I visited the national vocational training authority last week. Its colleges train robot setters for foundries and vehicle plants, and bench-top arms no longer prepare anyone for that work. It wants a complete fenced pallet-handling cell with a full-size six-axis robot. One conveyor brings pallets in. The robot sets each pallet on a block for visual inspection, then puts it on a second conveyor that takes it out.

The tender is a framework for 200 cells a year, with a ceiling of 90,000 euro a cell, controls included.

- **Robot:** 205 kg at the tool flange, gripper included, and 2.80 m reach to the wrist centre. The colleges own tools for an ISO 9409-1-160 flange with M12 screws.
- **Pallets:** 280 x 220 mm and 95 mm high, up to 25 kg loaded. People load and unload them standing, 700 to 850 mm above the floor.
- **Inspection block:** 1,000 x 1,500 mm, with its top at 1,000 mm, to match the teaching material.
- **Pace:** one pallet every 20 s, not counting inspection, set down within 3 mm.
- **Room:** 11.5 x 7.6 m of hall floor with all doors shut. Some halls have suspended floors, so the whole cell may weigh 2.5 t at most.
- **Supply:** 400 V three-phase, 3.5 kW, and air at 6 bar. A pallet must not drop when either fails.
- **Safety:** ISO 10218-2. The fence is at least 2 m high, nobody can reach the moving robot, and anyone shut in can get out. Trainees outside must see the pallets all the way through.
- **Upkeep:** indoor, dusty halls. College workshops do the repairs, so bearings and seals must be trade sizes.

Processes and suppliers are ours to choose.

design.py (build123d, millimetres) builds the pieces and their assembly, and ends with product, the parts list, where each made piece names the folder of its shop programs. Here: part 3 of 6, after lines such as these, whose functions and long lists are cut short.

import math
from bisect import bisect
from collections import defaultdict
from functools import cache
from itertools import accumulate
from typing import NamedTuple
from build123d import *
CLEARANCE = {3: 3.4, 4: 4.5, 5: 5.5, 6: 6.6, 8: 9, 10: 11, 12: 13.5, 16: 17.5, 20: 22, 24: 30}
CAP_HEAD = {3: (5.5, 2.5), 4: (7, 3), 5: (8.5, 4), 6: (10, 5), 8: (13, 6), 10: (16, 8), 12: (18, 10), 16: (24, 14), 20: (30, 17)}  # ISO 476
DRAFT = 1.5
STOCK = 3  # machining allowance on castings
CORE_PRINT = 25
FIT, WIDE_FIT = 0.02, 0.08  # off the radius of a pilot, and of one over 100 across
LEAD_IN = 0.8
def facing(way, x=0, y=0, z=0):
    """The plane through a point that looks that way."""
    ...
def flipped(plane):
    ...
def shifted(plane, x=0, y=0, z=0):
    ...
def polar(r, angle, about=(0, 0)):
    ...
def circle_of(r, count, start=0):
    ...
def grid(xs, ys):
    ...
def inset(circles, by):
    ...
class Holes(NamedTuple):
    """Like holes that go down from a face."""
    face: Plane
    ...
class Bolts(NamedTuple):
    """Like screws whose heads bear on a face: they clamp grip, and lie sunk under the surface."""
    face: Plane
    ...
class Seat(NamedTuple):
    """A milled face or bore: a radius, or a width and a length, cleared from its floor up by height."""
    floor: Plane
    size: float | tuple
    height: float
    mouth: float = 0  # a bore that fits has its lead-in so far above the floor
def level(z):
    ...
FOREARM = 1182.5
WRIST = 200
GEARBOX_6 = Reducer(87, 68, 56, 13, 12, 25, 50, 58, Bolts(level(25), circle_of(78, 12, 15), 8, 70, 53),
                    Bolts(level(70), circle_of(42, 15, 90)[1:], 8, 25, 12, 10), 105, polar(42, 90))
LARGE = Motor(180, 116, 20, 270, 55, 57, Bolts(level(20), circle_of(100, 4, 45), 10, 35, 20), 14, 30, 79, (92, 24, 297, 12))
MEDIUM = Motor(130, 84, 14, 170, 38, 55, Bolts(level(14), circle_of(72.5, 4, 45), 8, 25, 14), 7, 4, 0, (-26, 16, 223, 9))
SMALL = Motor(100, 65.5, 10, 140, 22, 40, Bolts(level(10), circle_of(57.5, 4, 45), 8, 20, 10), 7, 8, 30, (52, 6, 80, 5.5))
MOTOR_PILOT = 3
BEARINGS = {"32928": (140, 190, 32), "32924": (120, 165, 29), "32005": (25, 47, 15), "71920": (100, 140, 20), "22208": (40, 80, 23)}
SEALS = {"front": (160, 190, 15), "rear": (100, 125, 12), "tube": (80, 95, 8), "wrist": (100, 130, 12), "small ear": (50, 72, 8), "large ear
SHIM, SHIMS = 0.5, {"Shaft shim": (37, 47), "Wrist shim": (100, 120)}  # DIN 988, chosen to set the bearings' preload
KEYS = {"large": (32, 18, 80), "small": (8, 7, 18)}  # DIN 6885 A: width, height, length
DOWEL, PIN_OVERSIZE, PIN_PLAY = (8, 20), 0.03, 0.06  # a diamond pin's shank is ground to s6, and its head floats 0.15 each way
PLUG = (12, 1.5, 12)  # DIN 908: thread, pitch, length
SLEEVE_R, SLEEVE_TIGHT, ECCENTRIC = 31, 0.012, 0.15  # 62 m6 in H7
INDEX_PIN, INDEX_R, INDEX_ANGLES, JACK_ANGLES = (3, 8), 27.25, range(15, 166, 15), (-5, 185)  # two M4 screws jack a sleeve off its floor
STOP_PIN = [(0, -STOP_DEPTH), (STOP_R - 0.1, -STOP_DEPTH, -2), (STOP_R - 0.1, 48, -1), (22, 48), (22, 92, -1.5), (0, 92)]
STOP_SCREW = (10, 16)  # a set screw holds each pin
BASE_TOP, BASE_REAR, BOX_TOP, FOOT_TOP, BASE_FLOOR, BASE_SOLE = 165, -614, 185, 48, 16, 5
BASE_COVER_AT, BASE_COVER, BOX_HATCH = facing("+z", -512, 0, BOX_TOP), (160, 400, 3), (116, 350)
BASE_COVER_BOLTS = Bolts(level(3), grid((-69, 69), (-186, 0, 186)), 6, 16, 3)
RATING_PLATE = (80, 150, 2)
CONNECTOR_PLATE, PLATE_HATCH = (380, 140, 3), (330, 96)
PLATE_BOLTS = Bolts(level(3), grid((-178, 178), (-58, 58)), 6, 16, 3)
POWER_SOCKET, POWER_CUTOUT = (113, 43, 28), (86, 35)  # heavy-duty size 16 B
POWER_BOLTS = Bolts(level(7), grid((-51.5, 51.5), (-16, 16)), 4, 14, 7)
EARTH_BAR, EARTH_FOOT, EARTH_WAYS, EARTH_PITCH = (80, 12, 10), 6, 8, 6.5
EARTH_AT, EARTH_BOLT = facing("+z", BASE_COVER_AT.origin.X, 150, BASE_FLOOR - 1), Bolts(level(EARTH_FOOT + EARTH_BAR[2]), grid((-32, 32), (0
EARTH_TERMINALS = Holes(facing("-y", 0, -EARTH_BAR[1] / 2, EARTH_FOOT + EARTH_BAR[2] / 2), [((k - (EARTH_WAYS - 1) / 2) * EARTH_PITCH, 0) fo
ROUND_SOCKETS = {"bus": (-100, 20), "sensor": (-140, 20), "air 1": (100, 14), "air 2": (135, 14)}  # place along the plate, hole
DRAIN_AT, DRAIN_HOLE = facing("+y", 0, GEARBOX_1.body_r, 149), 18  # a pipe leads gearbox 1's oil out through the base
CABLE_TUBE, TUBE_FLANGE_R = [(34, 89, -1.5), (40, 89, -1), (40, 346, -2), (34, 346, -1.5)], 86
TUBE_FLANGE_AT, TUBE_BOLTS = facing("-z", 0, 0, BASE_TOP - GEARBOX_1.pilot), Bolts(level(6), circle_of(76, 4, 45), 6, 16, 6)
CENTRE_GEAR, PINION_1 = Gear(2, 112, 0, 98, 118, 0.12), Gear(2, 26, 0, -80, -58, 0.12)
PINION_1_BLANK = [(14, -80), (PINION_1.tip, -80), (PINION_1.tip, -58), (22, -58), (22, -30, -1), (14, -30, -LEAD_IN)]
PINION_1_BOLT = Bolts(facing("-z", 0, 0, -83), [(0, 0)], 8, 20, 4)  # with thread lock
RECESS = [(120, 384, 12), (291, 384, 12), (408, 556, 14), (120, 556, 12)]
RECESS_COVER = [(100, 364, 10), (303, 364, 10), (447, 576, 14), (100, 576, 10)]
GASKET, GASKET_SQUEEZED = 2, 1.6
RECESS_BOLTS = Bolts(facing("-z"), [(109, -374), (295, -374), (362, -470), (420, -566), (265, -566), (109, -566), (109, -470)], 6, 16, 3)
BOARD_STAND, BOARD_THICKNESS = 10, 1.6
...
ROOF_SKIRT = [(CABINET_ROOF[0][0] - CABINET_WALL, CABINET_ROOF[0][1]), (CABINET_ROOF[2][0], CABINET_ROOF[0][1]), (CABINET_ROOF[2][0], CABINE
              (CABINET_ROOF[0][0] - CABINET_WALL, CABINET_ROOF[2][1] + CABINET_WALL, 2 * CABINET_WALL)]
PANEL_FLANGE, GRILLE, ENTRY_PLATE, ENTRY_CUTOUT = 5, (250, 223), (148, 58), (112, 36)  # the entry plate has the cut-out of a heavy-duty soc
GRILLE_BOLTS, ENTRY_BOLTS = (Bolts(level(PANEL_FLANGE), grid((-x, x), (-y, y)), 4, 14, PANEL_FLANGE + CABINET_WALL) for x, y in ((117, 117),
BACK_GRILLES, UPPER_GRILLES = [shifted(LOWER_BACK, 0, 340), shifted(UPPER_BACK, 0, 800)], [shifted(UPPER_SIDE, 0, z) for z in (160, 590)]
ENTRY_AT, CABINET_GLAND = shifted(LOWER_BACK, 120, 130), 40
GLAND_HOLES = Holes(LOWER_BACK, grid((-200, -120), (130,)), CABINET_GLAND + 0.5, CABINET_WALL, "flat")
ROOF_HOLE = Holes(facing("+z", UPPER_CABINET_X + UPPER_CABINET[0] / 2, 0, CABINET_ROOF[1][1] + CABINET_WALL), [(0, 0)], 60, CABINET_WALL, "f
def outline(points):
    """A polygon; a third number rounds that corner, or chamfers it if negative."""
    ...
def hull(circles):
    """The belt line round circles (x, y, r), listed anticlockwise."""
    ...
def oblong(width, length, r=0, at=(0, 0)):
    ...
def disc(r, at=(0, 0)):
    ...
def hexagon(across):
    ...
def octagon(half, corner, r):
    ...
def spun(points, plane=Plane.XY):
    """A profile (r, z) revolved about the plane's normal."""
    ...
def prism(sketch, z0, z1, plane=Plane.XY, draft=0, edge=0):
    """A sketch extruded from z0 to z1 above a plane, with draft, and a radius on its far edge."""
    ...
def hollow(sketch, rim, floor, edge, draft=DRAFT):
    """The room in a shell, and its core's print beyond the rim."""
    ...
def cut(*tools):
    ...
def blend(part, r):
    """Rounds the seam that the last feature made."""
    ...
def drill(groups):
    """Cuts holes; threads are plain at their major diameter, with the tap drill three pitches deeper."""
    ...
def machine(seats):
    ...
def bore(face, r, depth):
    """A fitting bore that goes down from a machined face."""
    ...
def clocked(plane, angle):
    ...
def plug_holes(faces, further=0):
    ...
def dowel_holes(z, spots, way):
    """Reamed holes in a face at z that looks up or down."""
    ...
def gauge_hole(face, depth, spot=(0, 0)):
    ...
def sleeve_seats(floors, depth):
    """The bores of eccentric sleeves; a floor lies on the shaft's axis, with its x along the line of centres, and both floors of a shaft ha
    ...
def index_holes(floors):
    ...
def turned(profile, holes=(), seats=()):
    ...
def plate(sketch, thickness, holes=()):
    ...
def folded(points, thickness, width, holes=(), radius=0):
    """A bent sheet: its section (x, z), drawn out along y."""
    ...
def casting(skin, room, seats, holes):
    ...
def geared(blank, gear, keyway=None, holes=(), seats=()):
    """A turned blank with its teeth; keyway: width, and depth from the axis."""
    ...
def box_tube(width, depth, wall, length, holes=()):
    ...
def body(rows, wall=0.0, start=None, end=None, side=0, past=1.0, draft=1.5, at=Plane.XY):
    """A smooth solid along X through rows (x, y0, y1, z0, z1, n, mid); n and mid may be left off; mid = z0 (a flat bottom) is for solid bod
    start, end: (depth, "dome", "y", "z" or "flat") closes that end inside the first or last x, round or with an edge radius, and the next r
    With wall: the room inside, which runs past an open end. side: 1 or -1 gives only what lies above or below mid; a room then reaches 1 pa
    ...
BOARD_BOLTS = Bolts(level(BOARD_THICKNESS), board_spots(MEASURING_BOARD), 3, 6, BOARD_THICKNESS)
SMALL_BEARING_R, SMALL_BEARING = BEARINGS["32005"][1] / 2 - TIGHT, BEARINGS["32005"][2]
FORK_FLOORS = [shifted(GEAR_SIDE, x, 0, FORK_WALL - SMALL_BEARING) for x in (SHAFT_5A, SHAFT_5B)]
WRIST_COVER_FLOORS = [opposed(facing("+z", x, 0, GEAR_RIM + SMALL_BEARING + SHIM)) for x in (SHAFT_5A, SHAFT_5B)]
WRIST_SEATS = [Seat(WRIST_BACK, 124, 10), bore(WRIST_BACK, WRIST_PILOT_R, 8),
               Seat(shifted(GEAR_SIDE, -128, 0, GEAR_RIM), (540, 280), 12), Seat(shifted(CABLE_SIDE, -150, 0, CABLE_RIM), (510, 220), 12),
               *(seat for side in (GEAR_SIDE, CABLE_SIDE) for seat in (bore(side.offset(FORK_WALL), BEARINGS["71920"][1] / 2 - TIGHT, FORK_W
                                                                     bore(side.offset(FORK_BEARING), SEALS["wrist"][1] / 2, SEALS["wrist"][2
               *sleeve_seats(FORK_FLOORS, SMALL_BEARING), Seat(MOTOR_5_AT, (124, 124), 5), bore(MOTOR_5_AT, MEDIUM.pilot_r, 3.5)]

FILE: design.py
WRIST_HOLES = [*WRIST_BOLTS.at(AXIS_6.offset(-FOREARM)).tapped(), *WRIST_COVER_BOLTS.at(GEAR_SIDE).tapped(), *CABLE_COVER_BOLTS.at(CABLE_SIDE).tapped(),
               *MEDIUM.bolts.at(MOTOR_5_AT).tapped(), Holes(MOTOR_5_AT.offset(-3.5), [(0, 0)], 30, 23, "flat"), dowel_holes(GEAR_RIM, WRIST_COVER_DOWELS, "+z").at(GEAR_SIDE),
               *CLAMPS["motor lead"].holes(), *CLAMPS["resolver lead"].holes(), *index_holes(FORK_FLOORS), dowel_holes(WRIST_REAR, [WRIST_PIN], "-z").at(AXIS_6),
               gauge_hole(facing("+z", 0, 101, CABLE_CHEEK[0][2]), 3)]


def fork_gap(half):
    """The room between the cheeks, with draft from the parting plane."""
    lean = half + 130 * math.tan(math.radians(DRAFT))
    return prism(outline([(lean, -130), (half, 0), (lean, 130), (-lean, 130), (-half, 0), (-lean, -130)]), -400, 130, Plane.YZ)


@cache
def wrist_skin():
    with BuildPart() as cheeks:
        add(prism(hull(GEAR_CHEEK), FORK_GAP - 1, GEAR_RIM + STOCK, GEAR_SIDE))
        add(prism(hull(CABLE_CHEEK), FORK_GAP - 1, CABLE_RIM + STOCK, CABLE_SIDE))
        cut(fork_gap(FORK_GAP))
        add(prism(disc(SEAL_BOSS_R), -FORK_BEARING, FORK_BEARING, GEAR_SIDE))
        cut(fork_gap(SEAL_BOSS))
    with BuildPart() as part:
        add(body(WRIST_ROWS, end=(40, "flat")))
        cut(prism(outline(FORK_THROAT), -200, 200, Plane.XZ))
        add(cheeks.part)
    return part.part


@cache
def wrist_room():
    with BuildPart() as belly:
        add(body(WRIST_ROWS, WRIST_WALL))
        add(prism(outline(WRIST_BELLY), -150, 150), mode=Mode.INTERSECT)
        cut(prism(hull(GEAR_CHEEK), FORK_GAP - 1, GEAR_RIM, GEAR_SIDE))
    with BuildPart() as part:
        add(prism(oblong(MOTOR_5_POCKET, MOTOR_5_POCKET, 26), -2, 220, MOTOR_5_AT))
        cut(prism(oblong(120, 120, 10), -3, STOCK, MOTOR_5_AT))
        add([spun(WRIST_ROOM, AXIS_6), belly.part])
        add(prism(hull(inset(GEAR_CHEEK, GEAR_CHEEK_RIM)), FORK_WALL, GEAR_RIM + 40, GEAR_SIDE))
        add(prism(hull(inset(CABLE_CHEEK, CHEEK_RIM)), FORK_WALL, CABLE_RIM + 40, CABLE_SIDE))
    return part.part


def make_wrist_fork():
    return casting(wrist_skin(), wrist_room(), WRIST_SEATS, WRIST_HOLES)


WRIST_COVER_SEATS = [Seat(facing("-z", -128, 0, GEAR_RIM), (540, 280), 10), *sleeve_seats(WRIST_COVER_FLOORS, SMALL_BEARING + SHIM)]
WRIST_COVER_HOLES = [*WRIST_COVER_BOLTS.through(), dowel_holes(GEAR_RIM, WRIST_COVER_DOWELS, "-z"), *plug_holes(OIL_PLUGS["wrist cover"]), *index_holes(WRIST_COVER_FLOORS)]


@cache
def wrist_cover_skin():
    top, (boss_r, boss) = GEAR_RIM + WRIST_COVER, SHAFT_BOSS
    with BuildPart() as part:
        add(prism(hull(GEAR_CHEEK), GEAR_RIM - STOCK, top, draft=DRAFT, edge=8))
        add([prism(disc(boss_r, (x, 0)), top - 1, top + boss, draft=10) for x in (SHAFT_5A, SHAFT_5B, 0)])
        add(prism(hull([(0, 0, 9), (MOTOR_5 - 50, 0, 9)]), top - 1, top + boss, draft=10))
    return part.part


@cache
def wrist_cover_room():
    floor = GEAR_RIM + WRIST_COVER - COVER_WALL
    with BuildPart() as part:
        add(hollow(hull(inset(GEAR_CHEEK, GEAR_CHEEK_RIM)), GEAR_RIM - STOCK, floor, 5))
        for x in (SHAFT_5A, SHAFT_5B):
            cut(prism(disc(SHAFT_BOSS[0], (x, 0)), floor + 1, GEAR_RIM - STOCK, draft=5))
            add(prism(disc(SLEEVE_R - STOCK, (x, 0)), GEAR_RIM - STOCK, GEAR_RIM + SMALL_BEARING - 2, draft=5))
    return part.part


def make_wrist_cover():
    return casting(wrist_cover_skin(), wrist_cover_room(), WRIST_COVER_SEATS, WRIST_COVER_HOLES)


CABLE_COVER_SEATS = [Seat(facing("-z", -150, 0, CABLE_RIM), (510, 220), 10)]


@cache
def cable_cover_skin():
    with BuildPart() as part:
        add(prism(hull(CABLE_CHEEK), CABLE_RIM - STOCK, CABLE_RIM + 9, draft=DRAFT, edge=2))
        add(prism(hull(inset(CABLE_CHEEK, CHEEK_RIM)), CABLE_RIM + 8, CABLE_RIM + CABLE_COVER, draft=5, edge=20))
    return part.part


def cable_cover_room():
    return hollow(hull(inset(CABLE_CHEEK, CHEEK_RIM + CABLE_COVER_WALL - 1)), CABLE_RIM - STOCK, CABLE_RIM + CABLE_COVER - CABLE_COVER_WALL, 15, 5)


def make_cable_cover():
    return casting(cable_cover_skin(), cable_cover_room(), CABLE_COVER_SEATS, CABLE_COVER_BOLTS.through())


TILT_FACE = AXIS_6.offset(TILT_FRONT)
TILT_SEATS = [Seat(TILT_FACE, 94, 10), bore(TILT_FACE, TILT_PILOT_R, TILT_FRONT - MOTOR_6_Z + 1),
              *(seat for side in (GEAR_SIDE, CABLE_SIDE) for seat in (Seat(side.offset(TILT_SIDE), SEAL_BOSS_R + 3, 10), bore(side.offset(TILT_SIDE), 50, 5)))]
TILT_HOLES = [*GEARBOX_6.case_bolts.at(GEARBOX_6_AT).at(AXIS_6).tapped(2), *GEAR_5_BOLTS.at(GEAR_SIDE).tapped(5), *WRIST_HUB_BOLTS.at(CABLE_SIDE).tapped(),
              Holes(CABLE_SIDE.offset(TILT_SIDE - 5), [(0, 0)], 44, 30, "flat"), Holes(GEAR_SIDE.offset(TILT_SIDE - 5), GEAR_5_PINS, SPRING_PIN[0], SPRING_PIN[1] / 2 + 1, "flat"),
              gauge_hole(facing("+z", 0, 72, TILT_BOSS_R), 3)]


@cache
def tilt_skin():
    with BuildPart() as part:
        add(spun(TILT_BODY, clocked(AXIS_6, 90)))
        add(prism(disc(TILT_BOSS_R), -TILT_BOSS, TILT_BOSS, GEAR_SIDE))
    return part.part


@cache
def tilt_room():
    with BuildPart() as part:
        add(spun(TILT_ROOM, AXIS_6))
        Box(300, TILT_ROOM_WIDTH, 300, mode=Mode.INTERSECT)
        add(prism(disc(TILT_ROOM[1][0]), MOTOR_6_Z - 4, TILT_ROOM[-1][1], AXIS_6))
        add(prism(hull([(0, 0, LEAD_GROOVE / 2), (TILT_FRONT, 0, LEAD_GROOVE / 2)]), 0, TILT_ROOM[1][0] - 0.5, CABLE_SIDE, edge=5))
    return part.part


def make_tilt_housing():
    return casting(tilt_skin(), tilt_room(), TILT_SEATS, TILT_HOLES)


# ---- Gripper housing, fingers and pallets

GRIPPER_UNDERSIDE = facing("-z", 0, 0, GRIPPER_BACK)
GRIPPER_SEATS = [Seat(GRIPPER_UNDERSIDE, 126, 10), bore(GRIPPER_UNDERSIDE, 60, 6), Seat(level(GRIPPER_FLOOR), (124, 244), 5)]
GRIPPER_WAYS = Holes(GRIPPER_UNDERSIDE, [polar(85, a) for a in (-22, 0, 22)], 22, GRIPPER_FLOOR - GRIPPER_BACK)  # air and signals from the swivel
GRIPPER_HOLES = [*GRIPPER_BOLTS.through(), *MODULE_BOLTS.through(), GRIPPER_WAYS, Holes(GRIPPER_UNDERSIDE, [SWIVEL_PIN], CLEARANCE[8], 12)]


@cache
def gripper_skin():
    floor = GRIPPER_FLOOR - 4
    with BuildPart() as part:
        add(prism(octagon(GRIPPER_HALF, GRIPPER_CORNER, 40), GRIPPER_RIM, floor - 10, draft=GRIPPER_TAPER, edge=10))
        add(prism(disc(GRIPPER_BOSS_R), floor - 9, GRIPPER_BACK - STOCK, draft=5))
        blend(part, 5)
    return part.part


@cache
def gripper_room():
    floor = GRIPPER_FLOOR - 4
    with BuildPart() as part:
        add(hollow(octagon(GRIPPER_HALF - GRIPPER_WALL, GRIPPER_CORNER - 3, 34), GRIPPER_RIM, floor, 5, GRIPPER_TAPER))
        cut(prism(oblong(120, 240, 12), floor - 1, GRIPPER_FLOOR + STOCK, draft=5))
        add(prism(disc(29), GRIPPER_FLOOR + 5, GRIPPER_BACK - CORE_PRINT, draft=2))
    return part.part


def make_gripper_housing():
    return casting(gripper_skin(), gripper_room(), GRIPPER_SEATS, GRIPPER_HOLES)


FINGER_SEATS = [Seat(facing("-z", 0, JAW_AT), (360, 190), 10), Seat(facing("+z", 0, FINGER_RECESS[1] / 4, FINGER_LENGTH - FINGER_RECESS[2]), (FINGER_RECESS[0], FINGER_RECESS[1] / 2), FINGER_RECESS[2] + 1)]
CENTRING_HOLES = Holes(Plane.XY, FINGER_BOLTS.spots, 16, CENTRING_SLEEVE[3] + 0.3, "flat")
FINGER_HOLES = [*FINGER_BOLTS.through(), CENTRING_HOLES.at(facing("-z", 0, JAW_AT)), *(Holes(face, [(0, 0)], 8, 13, "tap") for face in PADS_AT)]


@cache
def finger_skin():
    with BuildPart() as part:
        add(prism(outline(FINGER_PLAN), -STOCK, FINGER_LENGTH, draft=DRAFT, edge=3))
        cut(prism(outline(FINGER_ROOM), FINGER_LENGTH + 1, FINGER_SOLE, draft=DRAFT, edge=4))
        add([prism(oblong(FINGER_RIB, FINGER_RIB, 7, (x, FINGER_ROOM[3][1] - 7)), 1, FINGER_LENGTH - 2, draft=DRAFT) for x in FINGER_RIBS])
    return part.part


def make_finger():
    return casting(finger_skin(), None, FINGER_SEATS, FINGER_HOLES)

PALLET_SEATS = [Seat(facing("-z"), (PALLET[0] + 30, PALLET[1] + 30), 10)]


def pallet_skin():
    return prism(oblong(*PALLET[:2], 16), PALLET[2], -STOCK, draft=DRAFT)


def pallet_room():
    length, width, height = PALLET
    with BuildPart() as part:
        add(hollow(oblong(length - 2 * PALLET_WALL, width - 2 * PALLET_WALL, 12), height, PALLET_WALL, 6))
        add(prism(oblong(*PALLET_WINDOW, 10), PALLET_WALL + 1, -CORE_PRINT, draft=3))
    return part.part


def make_pallet():
    return casting(pallet_skin(), pallet_room(), PALLET_SEATS, [])


# ---- Turned and milled pieces

TUBE_TAPS = TUBE_BOLTS.at(TUBE_FLANGE_AT.offset(BASE_TOP)).tapped()
DRAIN_PORT = [Holes(DRAIN_AT, [(0, 0)], PLUG[0], PLUG[2] + 4, "tap", PLUG[1]).at(level(-BASE_TOP))]
END_CAP_HOLES = END_CAP_BOLTS.through()
GUIDE_HOLES = GUIDE_BOLTS.through()
MOTOR_FLANGE_HOLES = [Holes(GEARBOX_6_AT, GEARBOX_6.case_bolts.spots, CLEARANCE[8], 29), *SMALL.bolts.at(flipped(MOTOR_6_AT)).tapped(),  # blind, 4 mm short of the oil
                      *plug_holes(MOTOR_FLANGE_PLUGS), *(Holes(face, [(0, 0)], 6, 47) for face in MOTOR_FLANGE_PLUGS)]
TOOL_DISC_HOLES = [*GEARBOX_6.carrier_bolts.at(GEARBOX_6_AT).through(), Holes(level(WRIST), circle_of(TOOL_CIRCLE, 12, 90)[1:], 12, 22, "tap"),
                   Holes(level(WRIST), [polar(TOOL_CIRCLE, 90)], TOOL_DOWEL[0], 20, "ream"), Holes(level(TOOL_DISC[6][1]), [GEARBOX_6.pin], DOWEL[0], 24, "ream")]
TOOL_GAUGE = gauge_hole(facing("+x", TOOL_DISC[3][0], 0, WRIST + GAUGE_6_Z), 8)
ECCENTRIC_SLEEVE = [(SMALL_BEARING_R - 2 * ECCENTRIC, 0), (SLEEVE_R + SLEEVE_TIGHT, 0, -0.5), (SLEEVE_R + SLEEVE_TIGHT, SMALL_BEARING), (SMALL_BEARING_R - 2 * ECCENTRIC, SMALL_BEARING, -LEAD_IN)]
SLEEVE_HOLES = [Holes(level(SMALL_BEARING), [polar(INDEX_R, a) for a in INDEX_ANGLES], INDEX_PIN[0] + 0.2, SMALL_BEARING + 1),
                Holes(level(SMALL_BEARING), [polar(INDEX_R, a) for a in JACK_ANGLES], 4, SMALL_BEARING + 2, "tap")]
NECK_HOLES = [Holes(facing("-z"), NECK_BOLTS.spots, CLEARANCE[12], 17), Holes(facing("-z"), [polar(TOOL_CIRCLE, -90)], 12.2, 17), *GRIPPER_BOLTS.tapped()]


def make_stop_pin():
    return turned(STOP_PIN)


def make_eccentric_sleeve():
    with BuildPart() as part:
        add(spun(ECCENTRIC_SLEEVE))
        cut(prism(disc(SMALL_BEARING_R, (0, -ECCENTRIC)), 0, SMALL_BEARING))
        drill(SLEEVE_HOLES)
    return part.part


def make_preload_ring():
    return turned(PRELOAD_RING)


def make_cable_tube():
    return turned(CABLE_TUBE)


def make_cable_tube_flange():
    with BuildSketch() as sketch:
        Circle(TUBE_FLANGE_R)
        Circle(CABLE_TUBE[1][0] + 0.1, mode=Mode.SUBTRACT)
    return plate(sketch.sketch, TUBE_BOLTS.grip, TUBE_BOLTS.through())


def make_balancer_cap():
    return turned(END_CAP, END_CAP_HOLES)


def coil_spring(wire, outside, coils, free_length):
    """The room that the coils take as fitted, between their ground ends."""
    return ring(outside / 2 - wire, outside / 2, 0, SPRING_LENGTH)


def make_outer_spring():
    return coil_spring(*SPRINGS["outer"])


def make_middle_spring():
    return coil_spring(*SPRINGS["middle"])


def make_inner_spring():
    return coil_spring(*SPRINGS["inner"])


def make_core_spring():
    return coil_spring(*SPRINGS["core"])


def make_piston():
    return turned(PISTON)


def make_piston_rod():
    return turned(ROD, PISTON_BOLT.tapped())


def make_rod_guide():
    return turned(GUIDE, GUIDE_HOLES)


def ear_outline():
    with BuildSketch() as sketch:
        Circle(EAR_R)
        Rectangle(EAR_LENGTH, EAR_SHANK, align=(Align.MAX, Align.CENTER))
        fillet(sketch.vertices().group_by(Axis.X)[1], 15)
    return sketch.sketch


def make_rod_ear():
    with BuildPart() as part:
        extrude(ear_outline(), EAR_WIDTH / 2, both=True)
        machine(EAR_SEATS)
        drill(EAR_HOLES)
    return part.part


def make_ear_pin():
    return turned(EAR_PIN, EAR_PIN_BOLTS.through())


def make_ear_sleeve():
    return turned(EAR_SLEEVE, [*EAR_BOLT.tapped(), SPANNER_HOLES])


def make_balancer_pivot():
    return turned(PIVOT, PIVOT_BOLTS.through())


def make_wrist_hub():
    return turned(WRIST_HUB, WRIST_HUB_BOLTS.through())


def make_motor_flange():
    return turned(MOTOR_FLANGE, MOTOR_FLANGE_HOLES)


def make_tool_flange():
    return turned(TOOL_DISC, [*TOOL_DISC_HOLES, TOOL_GAUGE])


def make_gripper_neck():
    return turned(NECK, NECK_HOLES)


# ---- Gears

SMALL_KEYWAY, PINION_1_KEYWAY, WHEEL_5B_KEYWAY, GEAR_4_KEYWAY = (8, 15.8), (8, 17.3), (8, 18.3), (32, 64.9)
GEAR_5_HOLES = [*GEAR_5_BOLTS.through(), Holes(GEAR_5_BOLTS.face, GEAR_5_PINS, 11, 32, "flat"), Holes(GEAR_5_BOLTS.face.offset(-32), GEAR_5_PINS, SPRING_PIN[0], 22)]
KEY_SEATS = {name: Seat(facing("+x", x, 0, z), KEYS["small"][::2], 5) for name, (x, z) in SHAFT_KEYS.items()}


def make_axis_1_pinion():
    return geared(PINION_1_BLANK, PINION_1, PINION_1_KEYWAY)


def make_motor_pinion():
    return geared(MOTOR_PINION_BLANK, MOTOR_PINION)


def make_axis_4_gear():
    return geared(GEAR_4_BLANK, GEAR_4, GEAR_4_KEYWAY, [GEAR_4_WINDOWS])


def make_axis_4_pinion_shaft():
    return geared(SHAFT_4_BLANK, PINION_4, seats=[KEY_SEATS["4"]])


def make_axis_4_wheel():
    return geared(WHEEL_4_BLANK, WHEEL_4, SMALL_KEYWAY)


def make_axis_5_gear():
    return geared(GEAR_5_BLANK, GEAR_5, holes=GEAR_5_HOLES)


def make_axis_5_first_shaft():
    return geared(SHAFT_5A_BLANK, PINION_5A._replace(z1=GEAR_RIM), seats=[KEY_SEATS["5a"]])


def make_axis_5_first_wheel():
    return geared(WHEEL_5A_BLANK, WHEEL_5A, SMALL_KEYWAY)


def make_axis_5_second_shaft():
    return geared(SHAFT_5B_BLANK, PINION_5B, seats=[KEY_SEATS["5b"]])


def make_axis_5_second_wheel():
    return geared(WHEEL_5B_BLANK, WHEEL_5B, WHEEL_5B_KEYWAY)


# ---- Sheet pieces and boards of the robot

def make_base_cover():
    return plate(oblong(*BASE_COVER[:2], 12), BASE_COVER[2], BASE_COVER_BOLTS.through())


def make_rating_plate():
    return plate(oblong(*RATING_PLATE[:2], 4), RATING_PLATE[2])


def make_connector_plate():
    with BuildSketch() as sketch:
        RectangleRounded(*CONNECTOR_PLATE[:2], 8)
        RectangleRounded(*POWER_CUTOUT, 2, mode=Mode.SUBTRACT)
        for x, d in ROUND_SOCKETS.values():
            with Locations((x, 0)):
                Circle(d / 2 + 0.15, mode=Mode.SUBTRACT)
    return plate(sketch.sketch, CONNECTOR_PLATE[2], PLATE_BOLTS.through() + POWER_BOLTS.through())


def make_recess_cover():
    return plate(outline(RECESS_COVER), RECESS_BOLTS.grip, [*RECESS_BOLTS.through(), BUTTON_HOLES])


def make_recess_gasket():
    with BuildSketch() as sketch:
        add(outline(RECESS_COVER))
        cut(outline(RECESS))
    return plate(sketch.sketch, GASKET, RECESS_BOLTS.through())


def make_hub_cover():
    return plate(disc(HUB_COVER_R), HUB_COVER_BOLTS.grip, HUB_COVER_BOLTS.through())


END_PLATE_TAPS = [*END_CAP_BOLTS.at(level(END_PLATE)).tapped(), JACKS]


def make_balancer_end_plate():
    with BuildSketch() as sketch:
        RegularPolygon(END_PLATE_R, len(END_PLATE_BOLTS.spots))
        fillet(sketch.vertices(), 20)
        Circle(END_PLATE_HOLE, mode=Mode.SUBTRACT)
    return plate(sketch.sketch, END_PLATE, END_PLATE_BOLTS.through() + END_PLATE_TAPS)


def make_hose_channel():
    with BuildPart() as part:
        add(folded(CHANNEL, CHANNEL_BOLTS.grip, CHANNEL_LENGTH))
        cut(*(prism(oblong(*CHANNEL_SLOT, at=spot), 0, CHANNEL_BOLTS.grip) for spot in CHANNEL_BOLTS.spots))
    return part.part


STAY_SPOTS = [spot for spot in GEARBOX_6.case_bolts.spots if spot[0] > STAY[0][0]]


def make_swivel_stay():
    with BuildPart() as part:
        add(folded(STAY, STAY_BOLTS.grip, 2 * STAY_PLAN[-1][1]))
        add(prism(outline(STAY_PLAN), STAY[0][1], STAY[-1][1]), mode=Mode.INTERSECT)
        cut(prism(disc(GEARBOX_6.body_r + 0.5), STAY[0][1], 0))
        drill([*STAY_BOLTS.through(), Holes(level(STAY[0][1] + STAY_BOLTS.grip), STAY_SPOTS, CLEARANCE[8], STAY_BOLTS.grip + 1),
               gauge_hole(facing("+x", STAY[1][0], 0, GAUGE_6_Z), STAY_BOLTS.grip + 1), *HOSE_BRACKET_BOLTS.tapped()])
    return part.part


HOSE_BRACKET_TAP = [Holes(CLAMPS["tool"].foot, [(0, 0)], 8, HOSE_BRACKET_WALL + 4, "tap")]


def make_hose_bracket():
    with BuildPart() as part:
        add(folded(HOSE_BRACKET, HOSE_BRACKET_WALL, 240))
        add(prism(outline(HOSE_BRACKET_PLAN), 0, HOSE_BRACKET[0][1]), mode=Mode.INTERSECT)
        drill([*HOSE_BRACKET_BOLTS.through(), *HOSE_BRACKET_TAP])
    return part.part


def make_measuring_board():
    return plate(oblong(*MEASURING_BOARD, BOARD_CORNER), BOARD_THICKNESS, [Holes(BOARD_BOLTS.face, BOARD_BOLTS.spots, BOARD_HOLE, 2)])


def make_brake_release_board():
    return plate(oblong(*BRAKE_BOARD, BOARD_CORNER), BOARD_THICKNESS)


# ---- Fence

def cross_holes(way, half, heights):
    return Holes(facing(way).offset(half), [(0, z) for z in heights], SLEEVE_HOLE, 2 * half + 1)


CROSS_BOLTS_Z = tuple(z + CROSS_RISE for z in PANEL_BOLTS_Z)
POST_HOLES = [cross_holes("+x", POST / 2, [z - POST_FOOT[2] for z in PANEL_BOLTS_Z]), cross_holes("-y", POST / 2, [z - POST_FOOT[2] for z in CROSS_BOLTS_Z])]
LOCK_POST_HOLES = [*POST_HOLES, cross_holes("+x", POST / 2, [z - POST_FOOT[2] for z in (*LOCK_BOLTS_Z, LOCK_LEAD_Z)])]
STILE_HOLES = [cross_holes("+x", TUBE / 2, [z - PANEL_BOTTOM for z in PANEL_BOLTS_Z + CROSS_BOLTS_Z])]
JAMB_FOOT = HATCH_SILL - TUBE / 2
JAMB_HOLES = [cross_holes("+x", TUBE / 2, [z - JAMB_FOOT for z in TUNNEL_BOLTS_Z])]
WIDE_BAY, HATCH_BAY, NARROW_BAY = sorted({*BAYS_ALONG, *BAYS_DOOR_SIDE}, reverse=True)
RAILS = {bay: bay - POST - 2 * TUBE for bay in (WIDE_BAY, HATCH_BAY, NARROW_BAY)}
SILL = (RAILS[HATCH_BAY] - HATCH_WIDTH) / 2 - TUBE


def fence_tube(length, holes=()):
    return box_tube(TUBE, TUBE_DEPTH, TUBE_WALL, length, holes)


def make_fence_post():
    return box_tube(POST, POST, POST_WALL, POST_TOP - POST_FOOT[2], POST_HOLES)


def make_lock_post():
    return box_tube(POST, POST, POST_WALL, POST_TOP - POST_FOOT[2], LOCK_POST_HOLES)


def crush_sleeve(length):
    return ring(SLEEVE / 2 - SLEEVE_WALL, SLEEVE / 2, 0, length)


def make_crush_sleeve_8():
    return crush_sleeve(2 * TUNNEL_WALL)


def make_crush_sleeve_34():
    return crush_sleeve(TUBE + TUNNEL_WALL)


def make_crush_sleeve_50():
    return crush_sleeve(POST)


def make_crush_sleeve_80():
    return crush_sleeve(POST + TUBE)


def make_crush_sleeve_88():
    return crush_sleeve(BEAM + 2 * TUNNEL_WALL)


def make_crush_sleeve_110():
    return crush_sleeve(POST + 2 * TUBE)


def make_post_foot():
    return plate(oblong(*POST_FOOT[:2], 8), POST_FOOT[2], [Holes(level(POST_FOOT[2]), POST_FOOT_HOLES, CLEARANCE[10], POST_FOOT[2])])


def make_panel_stile():
    return fence_tube(PANEL_TOP - PANEL_BOTTOM, STILE_HOLES)


def make_wide_rail():
    return fence_tube(RAILS[WIDE_BAY])


def make_hatch_rail():
    return fence_tube(RAILS[HATCH_BAY])


def make_narrow_rail():
    return fence_tube(RAILS[NARROW_BAY])


def make_hatch_jamb():
    return fence_tube(HATCH_HEAD - HATCH_SILL, JAMB_HOLES)


def make_hatch_sill():
    return fence_tube(SILL)


def make_door_stile():
    return fence_tube(DOOR_TOP - PANEL_BOTTOM)


def make_door_rail():
    return fence_tube(RAILS[NARROW_BAY] - 2 * DOOR_GAP)


def make_door_lintel():
    return fence_tube(NARROW_BAY - POST)


def clear_pane(width, height=PANEL_TOP - PANEL_BOTTOM):
    return plate(oblong(width - 2 * PANE_EDGE, height - 2 * PANE_EDGE), PANE)


def make_wide_pane():
    return clear_pane(WIDE_BAY - POST)


def make_narrow_pane():
    return clear_pane(NARROW_BAY - POST)


def make_door_pane():
    return clear_pane(NARROW_BAY - POST - 2 * DOOR_GAP, DOOR_TOP - PANEL_BOTTOM)


def make_hatch_skirt():
    return plate(outline(HATCH_SKIRT), PANE)


def make_door_keeper():
    return plate(outline(DOOR_KEEPER), DOOR_KEEPER_WALL, KEEPER_BOLT.through())


def make_hatch_pane():
    low, high = HATCH_WINDOW
    with BuildPart() as part:
        add(clear_pane(HATCH_BAY - POST))
        cut(prism(oblong(HATCH_WIDTH + 4, high - low, at=(0, (low + high - PANEL_BOTTOM - PANEL_TOP) / 2)), -1, PANE + 1))
    return part.part


TUNNEL = [(HATCH_WIDTH / 2, 0), (HATCH_WIDTH / 2, TUNNEL_HEIGHT), (-HATCH_WIDTH / 2, TUNNEL_HEIGHT), (-HATCH_WIDTH / 2, 0)]
TUNNEL_FOOT, TUNNEL_LAP = HATCH_HEAD - TUBE / 2 - TUNNEL_HEIGHT - 2, 25
# A clear floor on each side closes a tunnel from its wall to the conveyor's beam, which so carries its outer end; heights are over the beam's middle
TUNNEL_FLOOR = [(BEAM / 2 + TUNNEL_WALL, -18), (BEAM / 2 + TUNNEL_WALL, 20), (HATCH_WIDTH / 2 - TUNNEL_WALL, 20), (HATCH_WIDTH / 2 - TUNNEL_WALL, 72)]
FLOOR_BEND, FLOOR_FLANGES = 6, (600, 760)  # lengths of the flanges on the beam and on the wall
FLOOR_BOLTS_AT, FLOOR_SLOTS, FLOOR_SLOT, WALL_SPOTS = 945, (-240, 240), 76, grid((-350, 350), (52,))
# A clear apron hangs from the roof over each outer mouth; its x runs outward from the tunnel's end
APRON_GAP = 120  # over the chain
TUNNEL_APRON = [(-42, 0), (FLOOR_BEND + 1, 0), (FLOOR_BEND + 1, BEAM_Z + BEAM / 2 + CHAIN + APRON_GAP - TUNNEL_FOOT - TUNNEL_HEIGHT)]
APRON_BOLTS = Bolts(level(TUNNEL_WALL), grid((-22,), (-120, 120)), 8, 25, 2 * TUNNEL_WALL)


def make_tunnel_floor():
    with BuildPart() as part:
        add(folded(TUNNEL_FLOOR, TUNNEL_WALL, TUNNEL_LENGTH, [Holes(facing("+x", HATCH_WIDTH / 2), WALL_SPOTS, SLEEVE_HOLE, 3 * TUNNEL_WALL)], FLOOR_BEND))
        inner, outer = TUNNEL_FLOOR[1][0] + FLOOR_BEND, TUNNEL_FLOOR[2][0] - TUNNEL_WALL - FLOOR_BEND
        with BuildSketch() as plan:
            for x0, x1, length in ((0, inner, FLOOR_FLANGES[0]), (inner, outer, TUNNEL_LENGTH), (outer, HATCH_WIDTH, FLOOR_FLANGES[1])):
                add(oblong(x1 - x0, length, at=((x0 + x1) / 2, 0)))
        extrude(plan.sketch, TUNNEL_HEIGHT, both=True, mode=Mode.INTERSECT)
        cut(*(prism(oblong(FLOOR_SLOT, SLEEVE_HOLE, SLEEVE_HOLE, (y, 0)), 0, BEAM, Plane.YZ) for y in FLOOR_SLOTS))
    return part.part


def make_tunnel_guard():
    spots = [(TUNNEL_LENGTH / 2 - TUNNEL_LAP, z - TUNNEL_FOOT) for z in TUNNEL_BOLTS_Z] + [(y, BEAM_Z + z - TUNNEL_FOOT) for y, z in WALL_SPOTS]
    roof = Holes(level(TUNNEL_HEIGHT), [(y, -TUNNEL_LENGTH / 2 - x) for x, y in APRON_BOLTS.spots], SLEEVE_HOLE, 2 * TUNNEL_WALL)
    return folded(TUNNEL, TUNNEL_WALL, TUNNEL_LENGTH, [Holes(facing("+x", HATCH_WIDTH / 2), spots, SLEEVE_HOLE, HATCH_WIDTH), roof], TUNNEL_BEND)


def make_tunnel_apron():
    return folded(TUNNEL_APRON, TUNNEL_WALL, HATCH_WIDTH, [Holes(APRON_BOLTS.face, APRON_BOLTS.spots, SLEEVE_HOLE, 2 * TUNNEL_WALL)], FLOOR_BEND)


# ---- Conveyors

def on_track(s, z=0):
    """The place so far along the conveyor, with x in the direction of travel."""
    angle = math.degrees(min(max(s - RUN_IN, 0), BEND_END - RUN_IN) / BEND_R)
    return Pos(min(s, RUN_IN), -BEND_R, z) * Rot(0, 0, -angle) * Pos(max(s - BEND_END, 0), BEND_R)


def along_track(sketch, start, end):
    """A section (y, z) drawn along the straights and round the bend."""
    with BuildPart() as part:
        extrude(Plane.YZ.offset(start) * sketch, RUN_IN - start, dir=(1, 0, 0))
        revolve(Plane.YZ.offset(RUN_IN) * sketch, Axis((RUN_IN, -BEND_R, 0), (0, 0, -1)), 90)
        extrude(on_track(BEND_END) * (Plane.YZ * sketch), end - BEND_END, dir=(0, -1, 0))
    return part.part


def beam_bolt(s, length, outside):
    return Bolts(Plane(on_track(s) * facing("-y", 0, -BEAM / 2 - outside).location), [(0, 0)], 8, length, BEAM + 2 * outside)


LEG_BOLTS = [beam_bolt(s + k * 40, 100, SADDLE_WALL) for s in LEGS_AT for k in (-1, 1)]
BRACKET_BOLTS = [beam_bolt(s, 100, RAIL_BRACKET_WALL) for s in BRACKETS_AT]
END_UNIT_BOLTS = [beam_bolt(s, 100, END_PLATE_SIZE[2]) for s in (*END_BOLTS, *(TRACK - s for s in END_BOLTS))]
BEAM_BOLTS = LEG_BOLTS + BRACKET_BOLTS + END_UNIT_BOLTS
FLOOR_BOLTS = [beam_bolt(FLOOR_BOLTS_AT + s, 110, TUNNEL_WALL) for s in FLOOR_SLOTS]
BEAM_HOLES = [holes._replace(d=SLEEVE_HOLE) for bolts in BEAM_BOLTS + FLOOR_BOLTS for holes in bolts.through()]


def make_conveyor_beam():
    with BuildSketch() as section:
        add(outline(BEAM_OUTLINE))
        cut(outline(BEAM_VOID))
    with BuildPart() as part:
        add(along_track(section.sketch, BEAM_SHORT, TRACK - BEAM_SHORT))
        drill(BEAM_HOLES)
    return part.part


def slide_rail(name):
    side, up = SLIDE_RAILS[name]
    return along_track(outline([(side * y, up * z) for y, z in SLIDE_RAIL]), BEAM_SHORT, TRACK - BEAM_SHORT)


def make_inner_guide_rail():
    return along_track(disc(RAIL_D / 2, (-RAIL_OUT, 0)), 0, TRACK + RAIL_OVERHANG)


def make_outer_guide_rail():
    return along_track(disc(RAIL_D / 2, (RAIL_OUT, 0)), 0, TRACK + RAIL_OVERHANG)


def make_rail_bracket():
    return folded(RAIL_BRACKET, RAIL_BRACKET_WALL, RAIL_BRACKET_WIDTH, [Holes(facing("+x", BEAM), [(0, 0)], CLEARANCE[8], BEAM), Holes(SENSOR_AT, [(0, 0)], 12.5, 4)])


END_STOP_TAPS = [Holes(level(END_STOP[2]), grid((-65, 65), (0,)), 8, 12, "tap")]


def make_end_stop():
    return plate(oblong(*END_STOP[:2], 5), END_STOP[2], END_STOP_TAPS)


def make_stop_tab():
    return plate(oblong(*STOP_TAB[:2], 5), STOP_TAB[2])


def make_leg_gusset():
    return plate(outline(GUSSET), GUSSET_WALL)


def make_conveyor_leg():
    return box_tube(LEG, LEG, LEG_WALL, LEG_TOP - LEG_FOOT[2])


END_LEG_HOLES = STOP_BOX_BOLTS.at(STOP_BOX_AT).at(level(-LEG_FOOT[2])).tapped()


def make_end_leg():
    return box_tube(LEG, LEG, LEG_WALL, LEG_TOP - LEG_FOOT[2], END_LEG_HOLES)


def make_leg_foot():
    return plate(oblong(*LEG_FOOT[:2], 10), LEG_FOOT[2], [Holes(level(LEG_FOOT[2]), [(0, 0), *LEG_FOOT_HOLES], CLEARANCE[12], LEG_FOOT[2])])


def saddle(width):
    return folded(SADDLE, SADDLE_WALL, width, [Holes(facing("+x", BEAM), grid((-40, 40), (BEAM_Z - LEG_TOP,)), CLEARANCE[8], 2 * BEAM)])


def make_leg_saddle():
    return saddle(SADDLE_WIDTH)


def make_wide_saddle():
    return saddle(WIDE_SADDLE)


# ---- Station block and cabinets

CABINET_INSIDE = CABINET_WIDTH - 2 * CABINET_WALL
DOOR_LUGS_Y = CABINET_INSIDE / 2 - DOOR_LUG[0] / 2
CABINET_FRONT = facing("-x", CABINET_DOOR[1][0] - CABINET_WALL)
CABINET_BOLTS = Bolts(CABINET_FRONT, grid((-DOOR_LUGS_Y, DOOR_LUGS_Y), (-200, -863)), 6, 16, CABINET_WALL)
FRAME_FACE = facing("-x", CABINET_FRAME[2][0], 0, (CABINET_FRAME[2][1] + CABINET_FRAME[3][1]) / 2)
STRIP_AT = shifted(CABINET_FRONT, CONTROL_STRIP_AT[0], -CONTROL_STRIP_AT[1])
CONTROLS = {"Main switch": (0, -215), "Emergency stop": (0, -125), "Motors on button": (0, -60), "Mode selector": (0, 0)}
CONTROL_HOLES = Holes(level(CONTROL_STRIP[2]), list(CONTROLS.values()), 22.5, 5)
UPPER_SHELL = [(k * UPPER_CABINET[1] / 2, z) for k, z in ((1, 0), (1, UPPER_CABINET[2]), (-1, UPPER_CABINET[2]), (-1, 0))]
UPPER_LUGS_Y = UPPER_CABINET[1] / 2 - CABINET_WALL - DOOR_LUG[0] / 2
UPPER_BOLTS = Bolts(level(CABINET_WALL), grid((-UPPER_LUGS_Y, UPPER_LUGS_Y), (-320, 320)), 6, 8, CABINET_WALL)
LUG_TAP = [Holes(level(DOOR_LUG[2]), [(0, 0)], 6, 8, "tap")]


def make_block_top():
    return plate(oblong(*BLOCK[:2], 2), BLOCK_WALL)


def make_block_side():
    return plate(oblong(BLOCK[1], BLOCK[2] - BLOCK_WALL), BLOCK_WALL)


def make_block_end():
    return plate(oblong(BLOCK[0] - 2 * BLOCK_WALL, BLOCK[2] - BLOCK_WALL), BLOCK_WALL)


def make_block_rib():
    return plate(oblong(BLOCK[0] - 2 * BLOCK_WALL, BLOCK_RIB[0]), BLOCK_RIB[1])


def make_cabinet_side():
    return plate(outline(CABINET_SIDE), CABINET_WALL)


def cut_outs(planes, size, bolts):
    for plane in planes:
        cut(prism(oblong(*size, 6), -CABINET_WALL, 0, plane))
        drill(bolts.at(plane).through())

def make_cabinet_back():
    with BuildPart() as part:
        add(folded(CABINET_BACK, CABINET_WALL, CABINET_INSIDE, [GLAND_HOLES]))
        cut_outs(BACK_GRILLES, (GRILLE[1], GRILLE[1]), GRILLE_BOLTS)
        cut_outs([ENTRY_AT], ENTRY_CUTOUT, ENTRY_BOLTS)
    return part.part


def make_cabinet_floor():
    return folded(CABINET_FLOOR, CABINET_WALL, CABINET_INSIDE)


def make_cabinet_roof():
    return folded(CABINET_ROOF, CABINET_WALL, CABINET_WIDTH, [ROOF_HOLE])


def make_roof_skirt():
    return plate(outline(ROOF_SKIRT), CABINET_WALL)


def make_cabinet_step():
    return folded(CABINET_STEP, CABINET_WALL, CABINET_INSIDE)


def make_cabinet_frame():
    with BuildPart() as part:
        add(folded(CABINET_FRAME, CABINET_WALL, CABINET_INSIDE, CABINET_BOLTS._replace(grip=7).through()))
        cut(prism(oblong(*CABINET_WINDOW, 10), -CABINET_WALL, 0, FRAME_FACE))
    return part.part


def make_cabinet_door():
    return folded(CABINET_DOOR, CABINET_WALL, CABINET_WIDTH, [*CABINET_BOLTS.through(), CONTROL_HOLES.at(STRIP_AT)])


def make_control_strip():
    return plate(oblong(*CONTROL_STRIP[:2], 8), CONTROL_STRIP[2], [CONTROL_HOLES])


def make_upper_cabinet_shell():
    with BuildPart() as part:
        add(folded(UPPER_SHELL, CABINET_WALL, UPPER_CABINET[0] - 2 * CABINET_WALL))
        cut_outs(UPPER_GRILLES, (GRILLE[1], GRILLE[1]), GRILLE_BOLTS)
    return part.part


def make_upper_cabinet_panel():
    return plate(oblong(*UPPER_CABINET[1:], 4), CABINET_WALL, UPPER_BOLTS.through())


def make_door_lug():
    return plate(oblong(*DOOR_LUG[:2], 1), DOOR_LUG[2], LUG_TAP)


# ---- Standard parts

def cap_screw(size, length):
    head, key = CAP_HEAD[size]
    with BuildPart() as part:
        add(spun([(0, -length), (size / 2, -length, -0.5), (size / 2, 0), (head / 2, 0), (head / 2, size, -size / 10), (0, size)]))
        cut(prism(hexagon(key), 0.45 * size, size))
    return part.part


def make_set_screw():
    d, length = STOP_SCREW
    with BuildPart() as part:
        add(spun([(0, -length), (d / 2, -length, -0.6), (d / 2, 0), (0, 0)]))
        cut(prism(hexagon(d / 2), -6, 0))
    return part.part


def nut(bore_d, across, height):
    with BuildPart() as part:
        extrude(hexagon(across), height)
        Cylinder(bore_d / 2, 2 * height, mode=Mode.SUBTRACT)
    return part.part


def make_flange_nut():
    """DIN 6923 M8; the teeth under its flange are left off"""
    with BuildPart() as part:
        add(nut(8, 13, 8))
        add(spun([(4, 0), (8.95, 0), (8.95, 1.2), (6, 2.5), (4, 2.5)]))
    return part.part


def make_lock_nut():
    with BuildPart() as part:
        add(nut(4, 7, 3.2))
        add(spun([(2, 3.2), (3.3, 3.2), (2.8, 5), (2, 5)]))
    return part.part


def dowel(d, length):
    return turned([(0, 0), (d / 2, 0, -d / 10), (d / 2, length, -d / 10), (0, length)])


def make_spring_pin():
    """Its coils are drawn as one wall, at the size of its hole"""
    d, length = SPRING_PIN
    return turned([(d / 4, 0), (d / 2, 0, -d / 10), (d / 2, length, -d / 10), (d / 4, length)])


def make_diamond_pin():
    """A dowel whose upper half is relieved along x."""
    d, length = DOWEL
    with BuildPart() as part:
        add(dowel(d - PIN_PLAY, length))
        add(dowel(d + PIN_OVERSIZE, length / 2))
        cut(*(prism(outline([(k * 0.1 * d, d / 2), (k * 0.35 * d, 0), (k * 0.1 * d, -d / 2), (k * d, -d / 2), (k * d, d / 2)]), length / 2, length) for k in (1, -1)))
    return part.part


def shim(name):
    bore_d, outer_d = SHIMS[name]
    return ring(bore_d / 2 + 0.1, outer_d / 2 - 0.1, 0, SHIM)


def parallel_key(width, height, length):
    return plate(oblong(width, length, width / 2), height)


def bearing_ring(name, inner):
    """One ring of a rolling bearing; the rolling elements are a plain band on the inner one"""
    bore_r, outer_r, width = BEARINGS[name][0] / 2, BEARINGS[name][1] / 2, BEARINGS[name][2]
    rib, lip, track = (bore_r + share * (outer_r - bore_r) for share in (0.4, 0.68, 0.8))
    a, b = 0.2 * width, 0.8 * width
    if inner:
        return turned([(bore_r, 0, -0.6), (rib, 0), (rib, a), (track, a), (track, b), (rib, b), (rib, width), (bore_r, width, -0.6)])
    a, b, track = a - FIT, b + FIT, track + FIT
    mouth = [(track, width, -0.6)] if name == "32005" else [(lip, width), (lip, b), (track, b)]  # a lay shaft's cone lifts out of its cup
    return turned([(lip, 0), (outer_r, 0, -0.6), (outer_r, width, -0.6), *mouth, (track, a), (lip, a)])


def lip_seal(name):
    bore_r, outer_r, width = SEALS[name][0] / 2, SEALS[name][1] / 2, SEALS[name][2]
    return turned([(bore_r, 0), (outer_r, 0), (outer_r, width), (outer_r - 2, width), (outer_r - 2, 2), (bore_r + 2.5, 2), (bore_r + 2.5, width - 1), (bore_r - 0.8, width - 1)])


def make_sealing_cap():
    r, width = SEALING_CAP[0] / 2, SEALING_CAP[1]
    return turned([(0, 0), (r, 0), (r, -width, -0.5), (r - 2, -width), (r - 2, -1.5), (0, -1.5)])


def make_oil_plug():
    with BuildPart() as part:
        add(spun([(0, -PLUG[2]), (PLUG[0] / 2, -PLUG[2], -0.8), (PLUG[0] / 2, 0), (8.5, 0), (8.5, 3), (0, 3)]))
        cut(prism(hexagon(6), -4, 3))
    return part.part


def make_ring_nut():
    with BuildPart() as part:
        add(spun(RING_NUT))
        with Locations((0, 0, RING_NUT[0][1])), PolarLocations(RING_NUT[1][0], 4):
            Box(10, 12, 40, mode=Mode.SUBTRACT)
    return part.part


def make_standoff():
    with BuildPart() as part:
        extrude(hexagon(5.5), BOARD_STAND)
        extrude(disc(1.5), -6)
        cut(prism(disc(1.5), BOARD_STAND - 7, BOARD_STAND))
    return part.part


def make_battery():
    width, length, over = BATTERY
    with BuildPart() as part:
        extrude(oblong(width, over, 10), 3)
        add(prism(oblong(width, length, 4), 3, BATTERY_HEIGHT, edge=2))
        drill(BATTERY_BOLTS.through())
    return part.part


def hose_clamp(name):
    """A rubber-lined two-part ring on an M8 stud; the hose runs along x."""
    clamp = CLAMPS[name]
    with BuildPart() as part:
        extrude(disc(4), -10)
        extrude(hexagon(13), clamp.stand - clamp.bore / 2 - 1)
        add(spun([(clamp.bore / 2, -10, 2), (clamp.bore / 2 + 6, -10), (clamp.bore / 2 + 6, 10), (clamp.bore / 2, 10, 2)], facing("+x", 0, 0, clamp.stand)))
    return part.part


def cable_clip(use):
    with BuildPart() as part:
        extrude(oblong(*CLIP[:2], 2), CLIP[2])
        extrude(oblong(3, 8), CLIP_STAND - CLIP_BORES[use] / 2 - 0.5)
        add(spun([(CLIP_BORES[use] / 2 + wall, z) for wall, z in ((0, -5), (2, -5), (2, 5), (0, 5))], facing("+y", z=CLIP_STAND)))
    return part.part


def flanged_gland(name):
    d, r = GLANDS[name]
    return turned([(d / 2, 0, 3), (r, 0), (r, GLAND_FLANGE, -1), (d / 2 + 10, GLAND_FLANGE), (d / 2 + 8, GLAND_HEIGHT, 2), (d / 2, GLAND_HEIGHT, 3)], GLAND_BOLTS[name].through())


def make_power_socket():
    length, width, height = POWER_SOCKET
    with BuildPart() as part:
        add(prism(oblong(length, width, 4), 3, 7))
        add(prism(oblong(POWER_CUTOUT[0] + 6, width - 2, 4), 7, height))
        add(prism(oblong(POWER_CUTOUT[0] - 1, POWER_CUTOUT[1] - 1, 2), -12, 3))
        cut(prism(oblong(*POWER_CUTOUT, 2), height - 12, height))
        drill(POWER_BOLTS.through())
    return part.part


def make_earth_bar():
    with BuildPart() as part:
        add(prism(oblong(*EARTH_BAR[:2], 2), EARTH_FOOT, EARTH_BOLT.grip))
        add([prism(disc(EARTH_BAR[1] / 2 - 0.5, spot), 0, EARTH_FOOT) for spot in EARTH_BOLT.spots])
        add([prism(disc(2.5, spot), EARTH_BOLT.grip, EARTH_BOLT.grip + 3, edge=1) for spot in EARTH_TERMINALS.spots])
        drill([*EARTH_BOLT.through(), EARTH_TERMINALS])
    return part.part


def bulkhead(d):
    """A round socket or air coupling with a threaded shank, for a nut behind the plate."""
    return turned([(0, -12), (d / 2, -12), (d / 2, 3), (d / 2 + 4, 3), (d / 2 + 4, 7), (d / 2 + 1, 7), (d / 2 + 1, 24), (d / 2 - 2, 24), (d / 2 - 2, 12), (0, 12)])


def panel_control(r, height):
    return turned([(0, -40), (11, -40), (11, 0), (r, 0), (r, 4), (0.7 * r, 4), (0.7 * r, height, 3), (0, height)])


def make_post_cap():
    with BuildPart() as part:
        add(prism(oblong(POST, POST, 2 * POST_WALL), 0, 4, edge=2))
        extrude(oblong(POST - 2 * POST_WALL, POST - 2 * POST_WALL, POST_WALL), -14)
    return part.part


def hinge_half(pin):
    """Half of a weld-on hinge: the knuckle with its web toward +y."""
    with BuildPart() as part:
        z0, z1 = (-HINGE_HALF, 0) if pin else (0, HINGE_HALF)
        add(prism(disc(HINGE_R), z0, z1))
        add(prism(outline(HINGE_WEBS[pin]), z0, z1))
        add(prism(disc(4 - 0.05 * pin), 0, 32 - 2 * pin), mode=Mode.ADD if pin else Mode.SUBTRACT)
    return part.part


def lift_off_hinge(pin):
    r, length, pin_r, pin_length = CABINET_HINGE
    with BuildPart() as part:
        if pin:
            add(spun([(0, -length), (r, -length, 4), (r, 0), (pin_r - 0.05, 0), (pin_r - 0.05, pin_length, -1), (0, pin_length)]))
            add(prism(outline(HINGE_LEAF), -1, 5 - length))
        else:
            add(spun([(pin_r, 0), (r, 0), (r, length, 4), (0, length), (0, pin_length + 2), (pin_r, pin_length + 2)]))
            add(prism(outline([p[::-1] for p in HINGE_LEAF]), 1, length - 5))
    return part.part


def make_door_seal():
    width, height, band, thickness = DOOR_SEAL
    with BuildSketch() as sketch:
        Rectangle(width, height)
        Rectangle(width - 2 * band, height - 2 * band, mode=Mode.SUBTRACT)
    return plate(sketch.sketch, thickness)


def make_door_lock():
    with BuildPart() as part:
        extrude(oblong(*LOCK[:2], 4), LOCK[2] / 2, both=True)
        drill(Bolts(facing("-y", 0, -LOCK[1] / 2), [(0, z - LOCK_Z) for z in LOCK_BOLTS_Z], 8, 0, LOCK[1]).through())
    return part.part


def button_holes(face, spots):
    return Holes(face, spots, 2 * MUSHROOM[1][0], 2 - MUSHROOM[1][1], "flat")


GATE_BOX_HOLES = button_holes(facing("+y", 0, LOCK[1] / 2), grid((0,), GATE_BUTTONS.values()))
STOP_BOX_HOLE = button_holes(level(STOP_BOX[2]), [STOP_BUTTON_AT])


def make_gate_box():
    with BuildPart() as part:
        add(make_door_lock())
        drill([GATE_BOX_HOLES])
    return part.part


def make_stop_box():
    return plate(oblong(*STOP_BOX[:2], 4), STOP_BOX[2], [*STOP_BOX_BOLTS.through(), STOP_BOX_HOLE])


def make_filter_grille():
    """Louvres over a filter mat."""
    frame, opening = GRILLE
    with BuildPart() as part:
        add(prism(oblong(frame, frame, 8), 0, PANEL_FLANGE, edge=2))
        extrude(oblong(opening - 1, opening - 1, 6), -12)
        with Locations(level(PANEL_FLANGE)), GridLocations(108, 16, 2, 13):
            Box(100, 11, 16, mode=Mode.SUBTRACT)
        drill(GRILLE_BOLTS.through())
    return part.part


def make_entry_plate():
    """Each cable is pushed through a membrane of its own."""
    with BuildPart() as part:
        add(prism(oblong(*ENTRY_PLATE, 6), 0, PANEL_FLANGE, edge=2))
        extrude(oblong(ENTRY_CUTOUT[0] - 1, ENTRY_CUTOUT[1] - 1, 6), -6)
        drill([*ENTRY_BOLTS.through(), Holes(level(PANEL_FLANGE), grid(range(-45, 46, 15), (-8, 8)), 12, 9, "flat")])
    return part.part


def make_cabinet_gland():
    r = CABINET_GLAND / 2
    with BuildPart() as part:
        add(spun([(0, -10), (r, -10), (r, 0), (r + 2, 0), (r + 2, 38, 7), (0, 38)]))
        add([prism(hexagon(46), z0, z1) for z0, z1 in ((0, 6), (14, 28))])
        cut(prism(disc(12), -10, 38))
    return part.part


def make_door_handle():
    """The lock's striker plate with its bow handle."""
    with BuildPart() as part:
        add(prism(outline(STRIKER), -STRIKER_HEIGHT / 2, STRIKER_HEIGHT / 2))
        add(prism(outline(HANDLE_BOW), -7, 7))
    return part.part


# ---- Servo motors

def motor_bore(motor):
    return 0.42 * motor.square


def motor_stations(motor):
    """Where the stator starts and ends, where the brake ends, and the radius of the rotor's journals."""
    return 0.14 * motor.length + 6, 0.68 * motor.length, 0.88 * motor.length, max(motor.shaft_r + 3.5, 0.096 * motor.square)


def motor_housing(motor):
    half, (mouth, apart, socket_z, socket_r) = motor.square / 2, motor.sockets
    journal, bearing = motor_stations(motor)[3], motor.length / 20
    with BuildSketch() as flange:
        Rectangle(motor.square, motor.square)
        Circle(motor.corner_r, mode=Mode.INTERSECT)
    with BuildSketch() as barrel:
        add(flange.sketch)
        with PolarLocations(math.hypot(*motor.bolts.spots[0]) + 8, 4, 45):
            Circle(motor.bolts.size + 10, mode=Mode.SUBTRACT)
    with BuildPart() as part:
        extrude(disc(motor.pilot_r - FIT), -MOTOR_PILOT)
        extrude(flange.sketch, motor.flange)
        extrude(barrel.sketch, motor.length)
        add(prism(octagon(half - 6, 0.6 * half, 6), motor.length, motor.length + motor.box, edge=5))
        add([prism(disc(socket_r, (k * apart, socket_z)), mouth - 16, mouth, Plane.YZ) for k in (-1, 1)])
        if socket_z > motor.length + motor.box:
            add([prism(disc(socket_r + 2, (mouth - 16, k * apart)), motor.length + motor.box, socket_z + socket_r + 3, edge=2) for k in (-1, 1)])
        cut(spun([(0, -MOTOR_PILOT), (journal + 0.5, -MOTOR_PILOT), (journal + 0.5, 0), (2 * journal, 0), (2 * journal, bearing), (motor_bore(motor), bearing),
                  (motor_bore(motor), motor.length - bearing), (2 * journal, motor.length - bearing), (2 * journal, motor.length), (0.7 * half, motor.length),
                  (0.7 * half, motor.length + motor.box - 4), (0, motor.length + motor.box - 4)]))
        drill(motor.bolts.through())
    return part.part


def ring(inner, outer, z0, z1):
    return turned([(inner, z0), (outer, z0), (outer, z1), (inner, z1)])


def motor_stator(motor):
    return ring(0.6 * motor_bore(motor) + 0.7, motor_bore(motor), *motor_stations(motor)[:2])


def motor_brake(motor):
    _, stator_end, brake_end, journal = motor_stations(motor)
    return ring(journal + 1, motor_bore(motor), stator_end + 12, brake_end)


def motor_resolver(motor):
    return ring(motor_stations(motor)[3] + 0.5, 0.27 * motor.square, motor.length, motor.length + 16)


def motor_bearing(motor):
    journal = motor_stations(motor)[3]
    return ring(journal + FIT, 2 * journal, 0, motor.length / 20)


def motor_rotor(motor):
    """Magnets and shaft: keyed and tapped, or hollow for a pinion's shank."""
    start, end, _, journal = motor_stations(motor)
    magnets, bearing = 0.6 * motor_bore(motor), motor.length / 20 + 0.05
    with BuildPart() as part:
        add(spun([(0, -motor.shoulder), (journal, -motor.shoulder), (journal, bearing), (journal + 3, bearing), (journal + 3, start), (magnets, start), (magnets, end),
                  (journal, end), (journal, motor.length - bearing - 4), (journal + 3, motor.length - bearing - 4), (journal + 3, motor.length - bearing),
                  (journal, motor.length - bearing), (journal, motor.length + 15), (0, motor.length + 15)]))
        if motor.shaft:
            add(prism(keyed(motor.shaft_r - 0.01, 0), -motor.shaft, -motor.shoulder))
        else:
            cut(prism(disc(motor.shaft_r), -motor.shoulder, 26))
        if motor is LARGE:
            drill(PINION_1_BOLT.tapped())
    return part.part


def keyed(r, play):
    with BuildSketch() as sketch:
        Circle(r + play)
        Rectangle(r + 3 * r / 14 + play, 8 * r / 14 + 2 * play, align=(Align.MIN, Align.CENTER))
    return sketch.sketch
